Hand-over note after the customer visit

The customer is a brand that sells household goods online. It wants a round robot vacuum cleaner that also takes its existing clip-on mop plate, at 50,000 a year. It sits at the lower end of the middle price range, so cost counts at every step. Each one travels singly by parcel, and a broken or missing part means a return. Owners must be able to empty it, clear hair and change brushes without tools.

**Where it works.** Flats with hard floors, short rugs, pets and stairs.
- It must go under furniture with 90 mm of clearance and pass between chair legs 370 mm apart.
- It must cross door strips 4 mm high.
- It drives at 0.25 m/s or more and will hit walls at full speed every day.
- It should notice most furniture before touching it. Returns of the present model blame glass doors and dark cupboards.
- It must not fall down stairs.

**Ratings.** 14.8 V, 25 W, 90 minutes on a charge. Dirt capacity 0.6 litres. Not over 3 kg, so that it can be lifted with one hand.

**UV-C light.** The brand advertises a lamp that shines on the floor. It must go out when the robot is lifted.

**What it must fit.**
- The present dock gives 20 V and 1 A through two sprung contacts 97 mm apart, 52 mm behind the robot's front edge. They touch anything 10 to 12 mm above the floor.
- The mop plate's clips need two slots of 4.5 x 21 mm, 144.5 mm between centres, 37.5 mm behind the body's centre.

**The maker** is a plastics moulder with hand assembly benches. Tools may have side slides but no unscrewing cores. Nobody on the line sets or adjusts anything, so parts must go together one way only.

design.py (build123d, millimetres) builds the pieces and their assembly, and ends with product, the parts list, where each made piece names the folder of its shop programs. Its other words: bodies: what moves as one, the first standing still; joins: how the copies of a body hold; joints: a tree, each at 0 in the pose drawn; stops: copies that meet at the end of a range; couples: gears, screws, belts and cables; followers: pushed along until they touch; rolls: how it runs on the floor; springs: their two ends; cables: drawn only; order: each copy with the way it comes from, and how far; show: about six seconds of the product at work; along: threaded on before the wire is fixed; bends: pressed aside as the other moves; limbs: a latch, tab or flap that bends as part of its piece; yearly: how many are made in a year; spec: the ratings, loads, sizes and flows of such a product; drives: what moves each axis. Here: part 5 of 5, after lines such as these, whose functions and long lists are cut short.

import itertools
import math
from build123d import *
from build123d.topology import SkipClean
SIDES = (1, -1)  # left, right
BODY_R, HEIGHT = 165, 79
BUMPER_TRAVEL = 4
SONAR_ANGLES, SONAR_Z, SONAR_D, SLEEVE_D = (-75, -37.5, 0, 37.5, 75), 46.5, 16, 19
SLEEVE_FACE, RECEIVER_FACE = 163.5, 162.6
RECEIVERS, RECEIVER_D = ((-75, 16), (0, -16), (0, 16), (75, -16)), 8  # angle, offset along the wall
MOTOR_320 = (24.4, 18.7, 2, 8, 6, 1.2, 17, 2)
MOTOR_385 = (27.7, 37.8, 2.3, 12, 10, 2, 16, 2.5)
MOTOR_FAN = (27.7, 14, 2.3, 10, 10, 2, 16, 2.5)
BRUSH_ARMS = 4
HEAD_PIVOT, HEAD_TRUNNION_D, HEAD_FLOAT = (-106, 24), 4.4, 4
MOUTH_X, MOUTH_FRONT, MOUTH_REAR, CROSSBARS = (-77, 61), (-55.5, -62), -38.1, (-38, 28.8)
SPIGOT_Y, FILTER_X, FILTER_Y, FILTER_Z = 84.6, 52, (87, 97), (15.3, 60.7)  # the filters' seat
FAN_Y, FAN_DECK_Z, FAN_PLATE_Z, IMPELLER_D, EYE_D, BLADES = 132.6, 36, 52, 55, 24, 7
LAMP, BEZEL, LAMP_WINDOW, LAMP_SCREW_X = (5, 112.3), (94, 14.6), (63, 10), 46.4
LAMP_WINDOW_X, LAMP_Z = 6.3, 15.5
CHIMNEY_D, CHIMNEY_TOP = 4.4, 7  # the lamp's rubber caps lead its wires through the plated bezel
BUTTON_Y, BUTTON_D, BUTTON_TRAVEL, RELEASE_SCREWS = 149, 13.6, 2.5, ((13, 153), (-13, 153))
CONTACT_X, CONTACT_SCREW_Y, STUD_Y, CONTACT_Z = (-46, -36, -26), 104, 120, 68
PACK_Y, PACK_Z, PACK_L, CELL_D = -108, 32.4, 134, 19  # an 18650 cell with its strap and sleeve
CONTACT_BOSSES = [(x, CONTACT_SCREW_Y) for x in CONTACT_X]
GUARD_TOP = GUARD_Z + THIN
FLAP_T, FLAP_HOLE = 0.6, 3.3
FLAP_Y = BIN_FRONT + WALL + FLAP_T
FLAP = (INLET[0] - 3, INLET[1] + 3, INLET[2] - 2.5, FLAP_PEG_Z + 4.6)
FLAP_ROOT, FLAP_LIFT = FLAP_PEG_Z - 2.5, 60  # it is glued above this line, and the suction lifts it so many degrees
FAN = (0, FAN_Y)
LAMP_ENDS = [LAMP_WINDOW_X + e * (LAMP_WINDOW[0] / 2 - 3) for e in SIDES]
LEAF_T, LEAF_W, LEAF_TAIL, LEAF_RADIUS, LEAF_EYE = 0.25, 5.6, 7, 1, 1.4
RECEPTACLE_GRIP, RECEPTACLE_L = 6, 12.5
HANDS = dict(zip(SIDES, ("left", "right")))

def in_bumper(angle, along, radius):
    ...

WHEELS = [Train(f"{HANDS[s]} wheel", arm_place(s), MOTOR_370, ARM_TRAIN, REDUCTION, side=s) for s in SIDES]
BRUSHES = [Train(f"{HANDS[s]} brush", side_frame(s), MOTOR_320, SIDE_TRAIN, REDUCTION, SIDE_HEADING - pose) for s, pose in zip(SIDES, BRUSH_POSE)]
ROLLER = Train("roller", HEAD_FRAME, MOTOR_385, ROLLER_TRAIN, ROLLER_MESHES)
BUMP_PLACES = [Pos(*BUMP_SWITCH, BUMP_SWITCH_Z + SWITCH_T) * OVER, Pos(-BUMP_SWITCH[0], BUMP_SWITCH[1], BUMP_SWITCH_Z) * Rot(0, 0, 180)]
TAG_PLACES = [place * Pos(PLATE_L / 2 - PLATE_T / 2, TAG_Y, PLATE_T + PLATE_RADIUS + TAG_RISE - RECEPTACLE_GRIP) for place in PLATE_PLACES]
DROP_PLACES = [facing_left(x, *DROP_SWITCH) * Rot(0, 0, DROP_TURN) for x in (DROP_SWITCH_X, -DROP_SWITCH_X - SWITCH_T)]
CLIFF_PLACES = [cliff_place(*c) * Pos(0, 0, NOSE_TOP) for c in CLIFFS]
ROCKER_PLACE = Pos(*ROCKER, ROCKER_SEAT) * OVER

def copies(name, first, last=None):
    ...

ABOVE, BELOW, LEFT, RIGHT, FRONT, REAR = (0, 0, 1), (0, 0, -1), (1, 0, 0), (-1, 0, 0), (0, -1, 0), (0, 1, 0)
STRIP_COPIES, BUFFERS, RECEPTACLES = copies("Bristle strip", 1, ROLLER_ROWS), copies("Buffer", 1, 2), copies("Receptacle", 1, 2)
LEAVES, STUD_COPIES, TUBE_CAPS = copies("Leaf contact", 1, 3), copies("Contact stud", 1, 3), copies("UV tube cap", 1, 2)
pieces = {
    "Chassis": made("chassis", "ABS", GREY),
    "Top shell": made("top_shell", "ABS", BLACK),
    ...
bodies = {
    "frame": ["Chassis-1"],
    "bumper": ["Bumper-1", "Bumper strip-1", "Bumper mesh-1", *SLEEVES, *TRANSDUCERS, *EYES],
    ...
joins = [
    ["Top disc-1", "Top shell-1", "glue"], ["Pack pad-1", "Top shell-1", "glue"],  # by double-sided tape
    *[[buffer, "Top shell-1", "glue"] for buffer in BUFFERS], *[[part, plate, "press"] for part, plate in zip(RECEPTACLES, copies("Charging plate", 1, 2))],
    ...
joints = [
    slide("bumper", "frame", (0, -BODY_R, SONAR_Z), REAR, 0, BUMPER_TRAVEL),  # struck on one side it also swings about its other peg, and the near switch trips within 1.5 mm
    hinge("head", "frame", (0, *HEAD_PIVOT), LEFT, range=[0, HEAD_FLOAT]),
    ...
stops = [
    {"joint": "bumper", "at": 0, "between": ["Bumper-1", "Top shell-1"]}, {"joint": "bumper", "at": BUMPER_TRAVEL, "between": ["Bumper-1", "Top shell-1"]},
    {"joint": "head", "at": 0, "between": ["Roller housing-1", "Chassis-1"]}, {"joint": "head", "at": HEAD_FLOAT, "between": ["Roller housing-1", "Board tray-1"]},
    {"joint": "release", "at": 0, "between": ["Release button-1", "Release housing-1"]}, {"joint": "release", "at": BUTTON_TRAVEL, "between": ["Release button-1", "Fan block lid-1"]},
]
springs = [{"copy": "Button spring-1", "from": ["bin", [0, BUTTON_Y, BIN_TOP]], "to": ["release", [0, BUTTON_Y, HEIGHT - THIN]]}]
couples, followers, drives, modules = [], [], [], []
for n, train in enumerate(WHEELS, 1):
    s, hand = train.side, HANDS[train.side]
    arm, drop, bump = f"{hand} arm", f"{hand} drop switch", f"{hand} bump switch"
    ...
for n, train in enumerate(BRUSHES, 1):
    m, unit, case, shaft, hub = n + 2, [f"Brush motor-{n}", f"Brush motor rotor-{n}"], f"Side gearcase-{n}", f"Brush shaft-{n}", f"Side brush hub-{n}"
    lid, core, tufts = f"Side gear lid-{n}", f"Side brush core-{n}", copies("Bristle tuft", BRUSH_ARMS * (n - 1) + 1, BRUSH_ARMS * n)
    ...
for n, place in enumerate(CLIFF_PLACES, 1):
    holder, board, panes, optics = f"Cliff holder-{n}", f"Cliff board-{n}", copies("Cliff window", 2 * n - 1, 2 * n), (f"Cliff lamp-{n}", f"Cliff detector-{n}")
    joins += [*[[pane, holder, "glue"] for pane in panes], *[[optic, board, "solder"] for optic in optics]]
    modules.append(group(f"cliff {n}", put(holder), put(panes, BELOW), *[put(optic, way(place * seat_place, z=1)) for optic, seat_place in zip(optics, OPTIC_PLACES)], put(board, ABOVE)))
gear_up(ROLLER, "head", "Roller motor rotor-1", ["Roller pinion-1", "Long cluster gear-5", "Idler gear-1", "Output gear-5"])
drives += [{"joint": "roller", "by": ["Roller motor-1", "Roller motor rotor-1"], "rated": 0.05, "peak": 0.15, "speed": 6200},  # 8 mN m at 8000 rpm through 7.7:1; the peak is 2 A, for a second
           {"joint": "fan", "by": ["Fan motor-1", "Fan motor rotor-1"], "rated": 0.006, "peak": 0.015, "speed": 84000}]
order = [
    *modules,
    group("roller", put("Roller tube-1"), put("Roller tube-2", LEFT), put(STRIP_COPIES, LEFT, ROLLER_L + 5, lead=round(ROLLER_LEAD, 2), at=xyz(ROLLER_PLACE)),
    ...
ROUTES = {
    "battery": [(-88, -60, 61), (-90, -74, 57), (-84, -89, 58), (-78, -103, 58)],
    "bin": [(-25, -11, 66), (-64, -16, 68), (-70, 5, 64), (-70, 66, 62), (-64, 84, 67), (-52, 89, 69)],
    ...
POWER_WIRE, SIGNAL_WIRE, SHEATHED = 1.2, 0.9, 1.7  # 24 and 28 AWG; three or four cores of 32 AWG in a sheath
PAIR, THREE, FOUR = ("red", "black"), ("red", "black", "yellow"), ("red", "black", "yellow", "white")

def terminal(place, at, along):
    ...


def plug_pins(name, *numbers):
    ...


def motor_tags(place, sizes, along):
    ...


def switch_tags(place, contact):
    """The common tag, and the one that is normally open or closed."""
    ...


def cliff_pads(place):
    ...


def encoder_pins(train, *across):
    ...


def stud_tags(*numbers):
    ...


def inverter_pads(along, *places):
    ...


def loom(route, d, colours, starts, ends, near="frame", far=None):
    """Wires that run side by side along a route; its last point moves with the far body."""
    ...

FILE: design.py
looms = {
    "battery": (POWER_WIRE, ("red", "red", "white", "black", "black"), plug_pins("battery", 2, 3, 4, 5, 6), [terminal(Pos(-PACK_L / 2, PACK_Y, PACK_Z + CELL_D), (0, y, 0), LEFT) for y in (-2.6, -1.3, 0, 1.3, 2.6)]),
    **{f"switch {name}": (POWER_WIRE, ("red", "red"), plug_pins("switch", pin, pin + 1), [terminal(ROCKER_PLACE, (x, y, -20), ABOVE) for y in (-0.7, 0.7)]) for name, pin, x in (("feed", 1, 7), ("return", 3, 0))},
    "bin": (POWER_WIRE, THREE, plug_pins("bin", 1, 2, 3), [terminal(Pos(*at, CONTACT_Z), (0, 2 - LEAF_TAIL, 0.3), (0, 1, -0.1)) for at in CONTACT_BOSSES[::-1]]),
    "roller": (POWER_WIRE, PAIR, plug_pins("roller", 1, 2), motor_tags(ROLLER.can(), MOTOR_385, (0.6, 1, 0)), "frame", "head"),
    "fan": (POWER_WIRE, PAIR, stud_tags(2, 1), motor_tags(Pos(*FAN, FAN_DECK_Z), MOTOR_FAN, (1, 0, 0.1)), "bin"),
    "inverter": (SIGNAL_WIRE, ("red", "yellow"), stud_tags(2, 0), inverter_pads(BELOW, -13.5, -16.5), "bin"),
    **{f"lamp {hand}": (POWER_WIRE, ("white",), inverter_pads(ABOVE, pad_x), [terminal(Pos(x, LAMP[1], LAMP_Z), (0, 0, CHIMNEY_TOP), BELOW)], "bin") for hand, pad_x, x in zip(HANDS.values(), (17, 13.5), LAMP_ENDS)},
}
for k, (s, hand) in enumerate(HANDS.items()):
    looms.update({
        f"wheel {hand}": (POWER_WIRE, PAIR, plug_pins(f"wheel {hand}", 1, 2), encoder_pins(WHEELS[k], 4, 2.4), "frame", f"{hand} arm"),
        f"encoder {hand}": (SHEATHED, ("grey",), plug_pins(f"wheel {hand}", 4.5), encoder_pins(WHEELS[k], -1.6), "frame", f"{hand} arm"),
        f"drop {hand}": (SIGNAL_WIRE, ("green", "red"), plug_pins(f"wheel {hand}", 7, 8), switch_tags(DROP_PLACES[k], "open")),
        f"bump {hand}": (SIGNAL_WIRE, ("blue", "black"), plug_pins(f"bump {hand}", 1, 2), switch_tags(BUMP_PLACES[k], "open")),
        f"brush {hand}": (SIGNAL_WIRE, PAIR, plug_pins(f"brush {hand}", 1, 2), motor_tags(BRUSHES[k].can(), MOTOR_320, (s, 0, -0.5))),
        f"flank {hand}": (SIGNAL_WIRE, FOUR, plug_pins(f"flank {hand}", 1, 2, 3, 4), cliff_pads(CLIFF_PLACES[k + 2])),
        f"front {hand}": (SIGNAL_WIRE, FOUR, plug_pins(f"front {hand}", 1, 2, 3, 4), cliff_pads(CLIFF_PLACES[k])),
        f"plate {hand}": (POWER_WIRE, (PAIR[k],), plug_pins(f"front {hand}", 5), [terminal(TAG_PLACES[k], (0, 0, RECEPTACLE_L), BELOW)]),
    })
for n, (angle, (hand, *pins)) in enumerate(zip(SONAR_ANGLES, (("right", 2, 3), ("right", 4, 5), ("left", 2, 3), ("left", 4, 2), ("left", 5, 8))), 1):
    tags = [terminal(in_bumper(angle, 0, SLEEVE_FACE), (e * 4, 0, 12), BELOW) for e in SIDES]
    looms[f"sonar {n}"] = (SIGNAL_WIRE, ("white", "black"), plug_pins(f"bumper {hand}", *pins), tags, "frame", "bumper")
for n, ((angle, along), (hand, pin)) in enumerate(zip(RECEIVERS, (("right", 6), ("right", 7), ("left", 6), ("left", 7))), 1):
    looms[f"receiver {n}"] = (SHEATHED, ("grey",), plug_pins(f"bumper {hand}", pin), [terminal(in_bumper(angle, along, RECEIVER_FACE), (0, 0, 6.5), BELOW)], "frame", "bumper")
# The plates' leads are crimped. Each other lead is soldered to its tag before that goes into a moulding, and sleeved and tied there; sleeves and ties are left off
cables = [wire for name, parts in looms.items() for wire in loom(ROUTES[name], *parts)]

SWEEP = {"left brush": 1, "right brush": -1, "roller": 3, "fan": 8}  # turns for each turn of a side brush


def sweeping(turns):
    return {name: 360 * turns * rate for name, rate in SWEEP.items()}


product = {
    "name": "Robot vacuum cleaner",
    "yearly": 50000,
    "pieces": pieces,
    "bodies": bodies,
    "joins": joins,
    "joints": joints,
    "stops": stops,
    "couples": couples,
    "followers": followers,
    "springs": springs,
    "bends": [*[[leaf, stud] for leaf, stud in zip(LEAVES, STUD_COPIES)], *[[buffer, "Bumper-1"] for buffer in BUFFERS], ["Duct boot-1", "Dust bin-1"],
              *[[tuft, "Wiper-1"] for tuft in copies("Bristle tuft", 1, 2 * BRUSH_ARMS)]],
    "limbs": [{"name": "flap", "of": "Inlet flap-1", "box": [[FLAP[0] - 1, FLAP[2] - 1, -1], [FLAP[1] + 1, FLAP_ROOT, FLAP_T + 1]], "at": [0, FLAP_Y, FLAP_ROOT], "axis": list(LEFT), "range": [0, FLAP_LIFT]}],
    "rolls": {"along": list(FRONT), "wheels": [["left wheel", "Tyre-1"], ["right wheel", "Tyre-2"], ["caster roller", "Caster roller-1"]]},
    "drives": drives,
    "cables": cables,
    "order": order,
    "show": [
        {"light": True, "seconds": 0.5},
        {"move": {"roll": 150, "head": HEAD_FLOAT, "flap": FLAP_LIFT, **sweeping(1)}, "seconds": 1.1, "steady": True},
        {"move": {"roll": 300, "head": 0, **sweeping(2)}, "seconds": 1.1, "steady": True},
        {"move": {"bumper": BUMPER_TRAVEL}, "seconds": 0.3},
        {"move": {"roll": 100, "bumper": 0, "caster": 180, **sweeping(3)}, "seconds": 1.5},
        {"move": {"release": BUTTON_TRAVEL, "flap": 0}, "seconds": 0.3},
        {"move": {"bin": 120}, "seconds": 0.8},
        {"move": {"bin": 0}, "seconds": 0.8},
        {"move": {"release": 0}, "seconds": 0.3},
    ],
    "spec": {
        "size": [None, None, HEIGHT], "grams": 2500, "volts": 14.8, "watts": 25, "run_hours": 1.5,
        "flows": [{"of": "air", "in": [0, MOUTH_REAR - 2, GUARD_TOP], "out": [20, FILTER_Y[0] - 3, sum(FILTER_Z) / 2], "open": {"flap": FLAP_LIFT}},
                  {"of": "air", "in": [20, FILTER_Y[1] + 2, FILTER_Z[1] - 3], "out": [30, 157, FAN_DECK_Z + 9]}],
        "loads": [{"on": "Bumper-1", "newtons": 120, "way": list(REAR), "at": [0, -BODY_R, HEIGHT - 10]}],  # it runs into a wall at 0.3 m/s, and the buffers stop it in 1.7 mm
    },
}
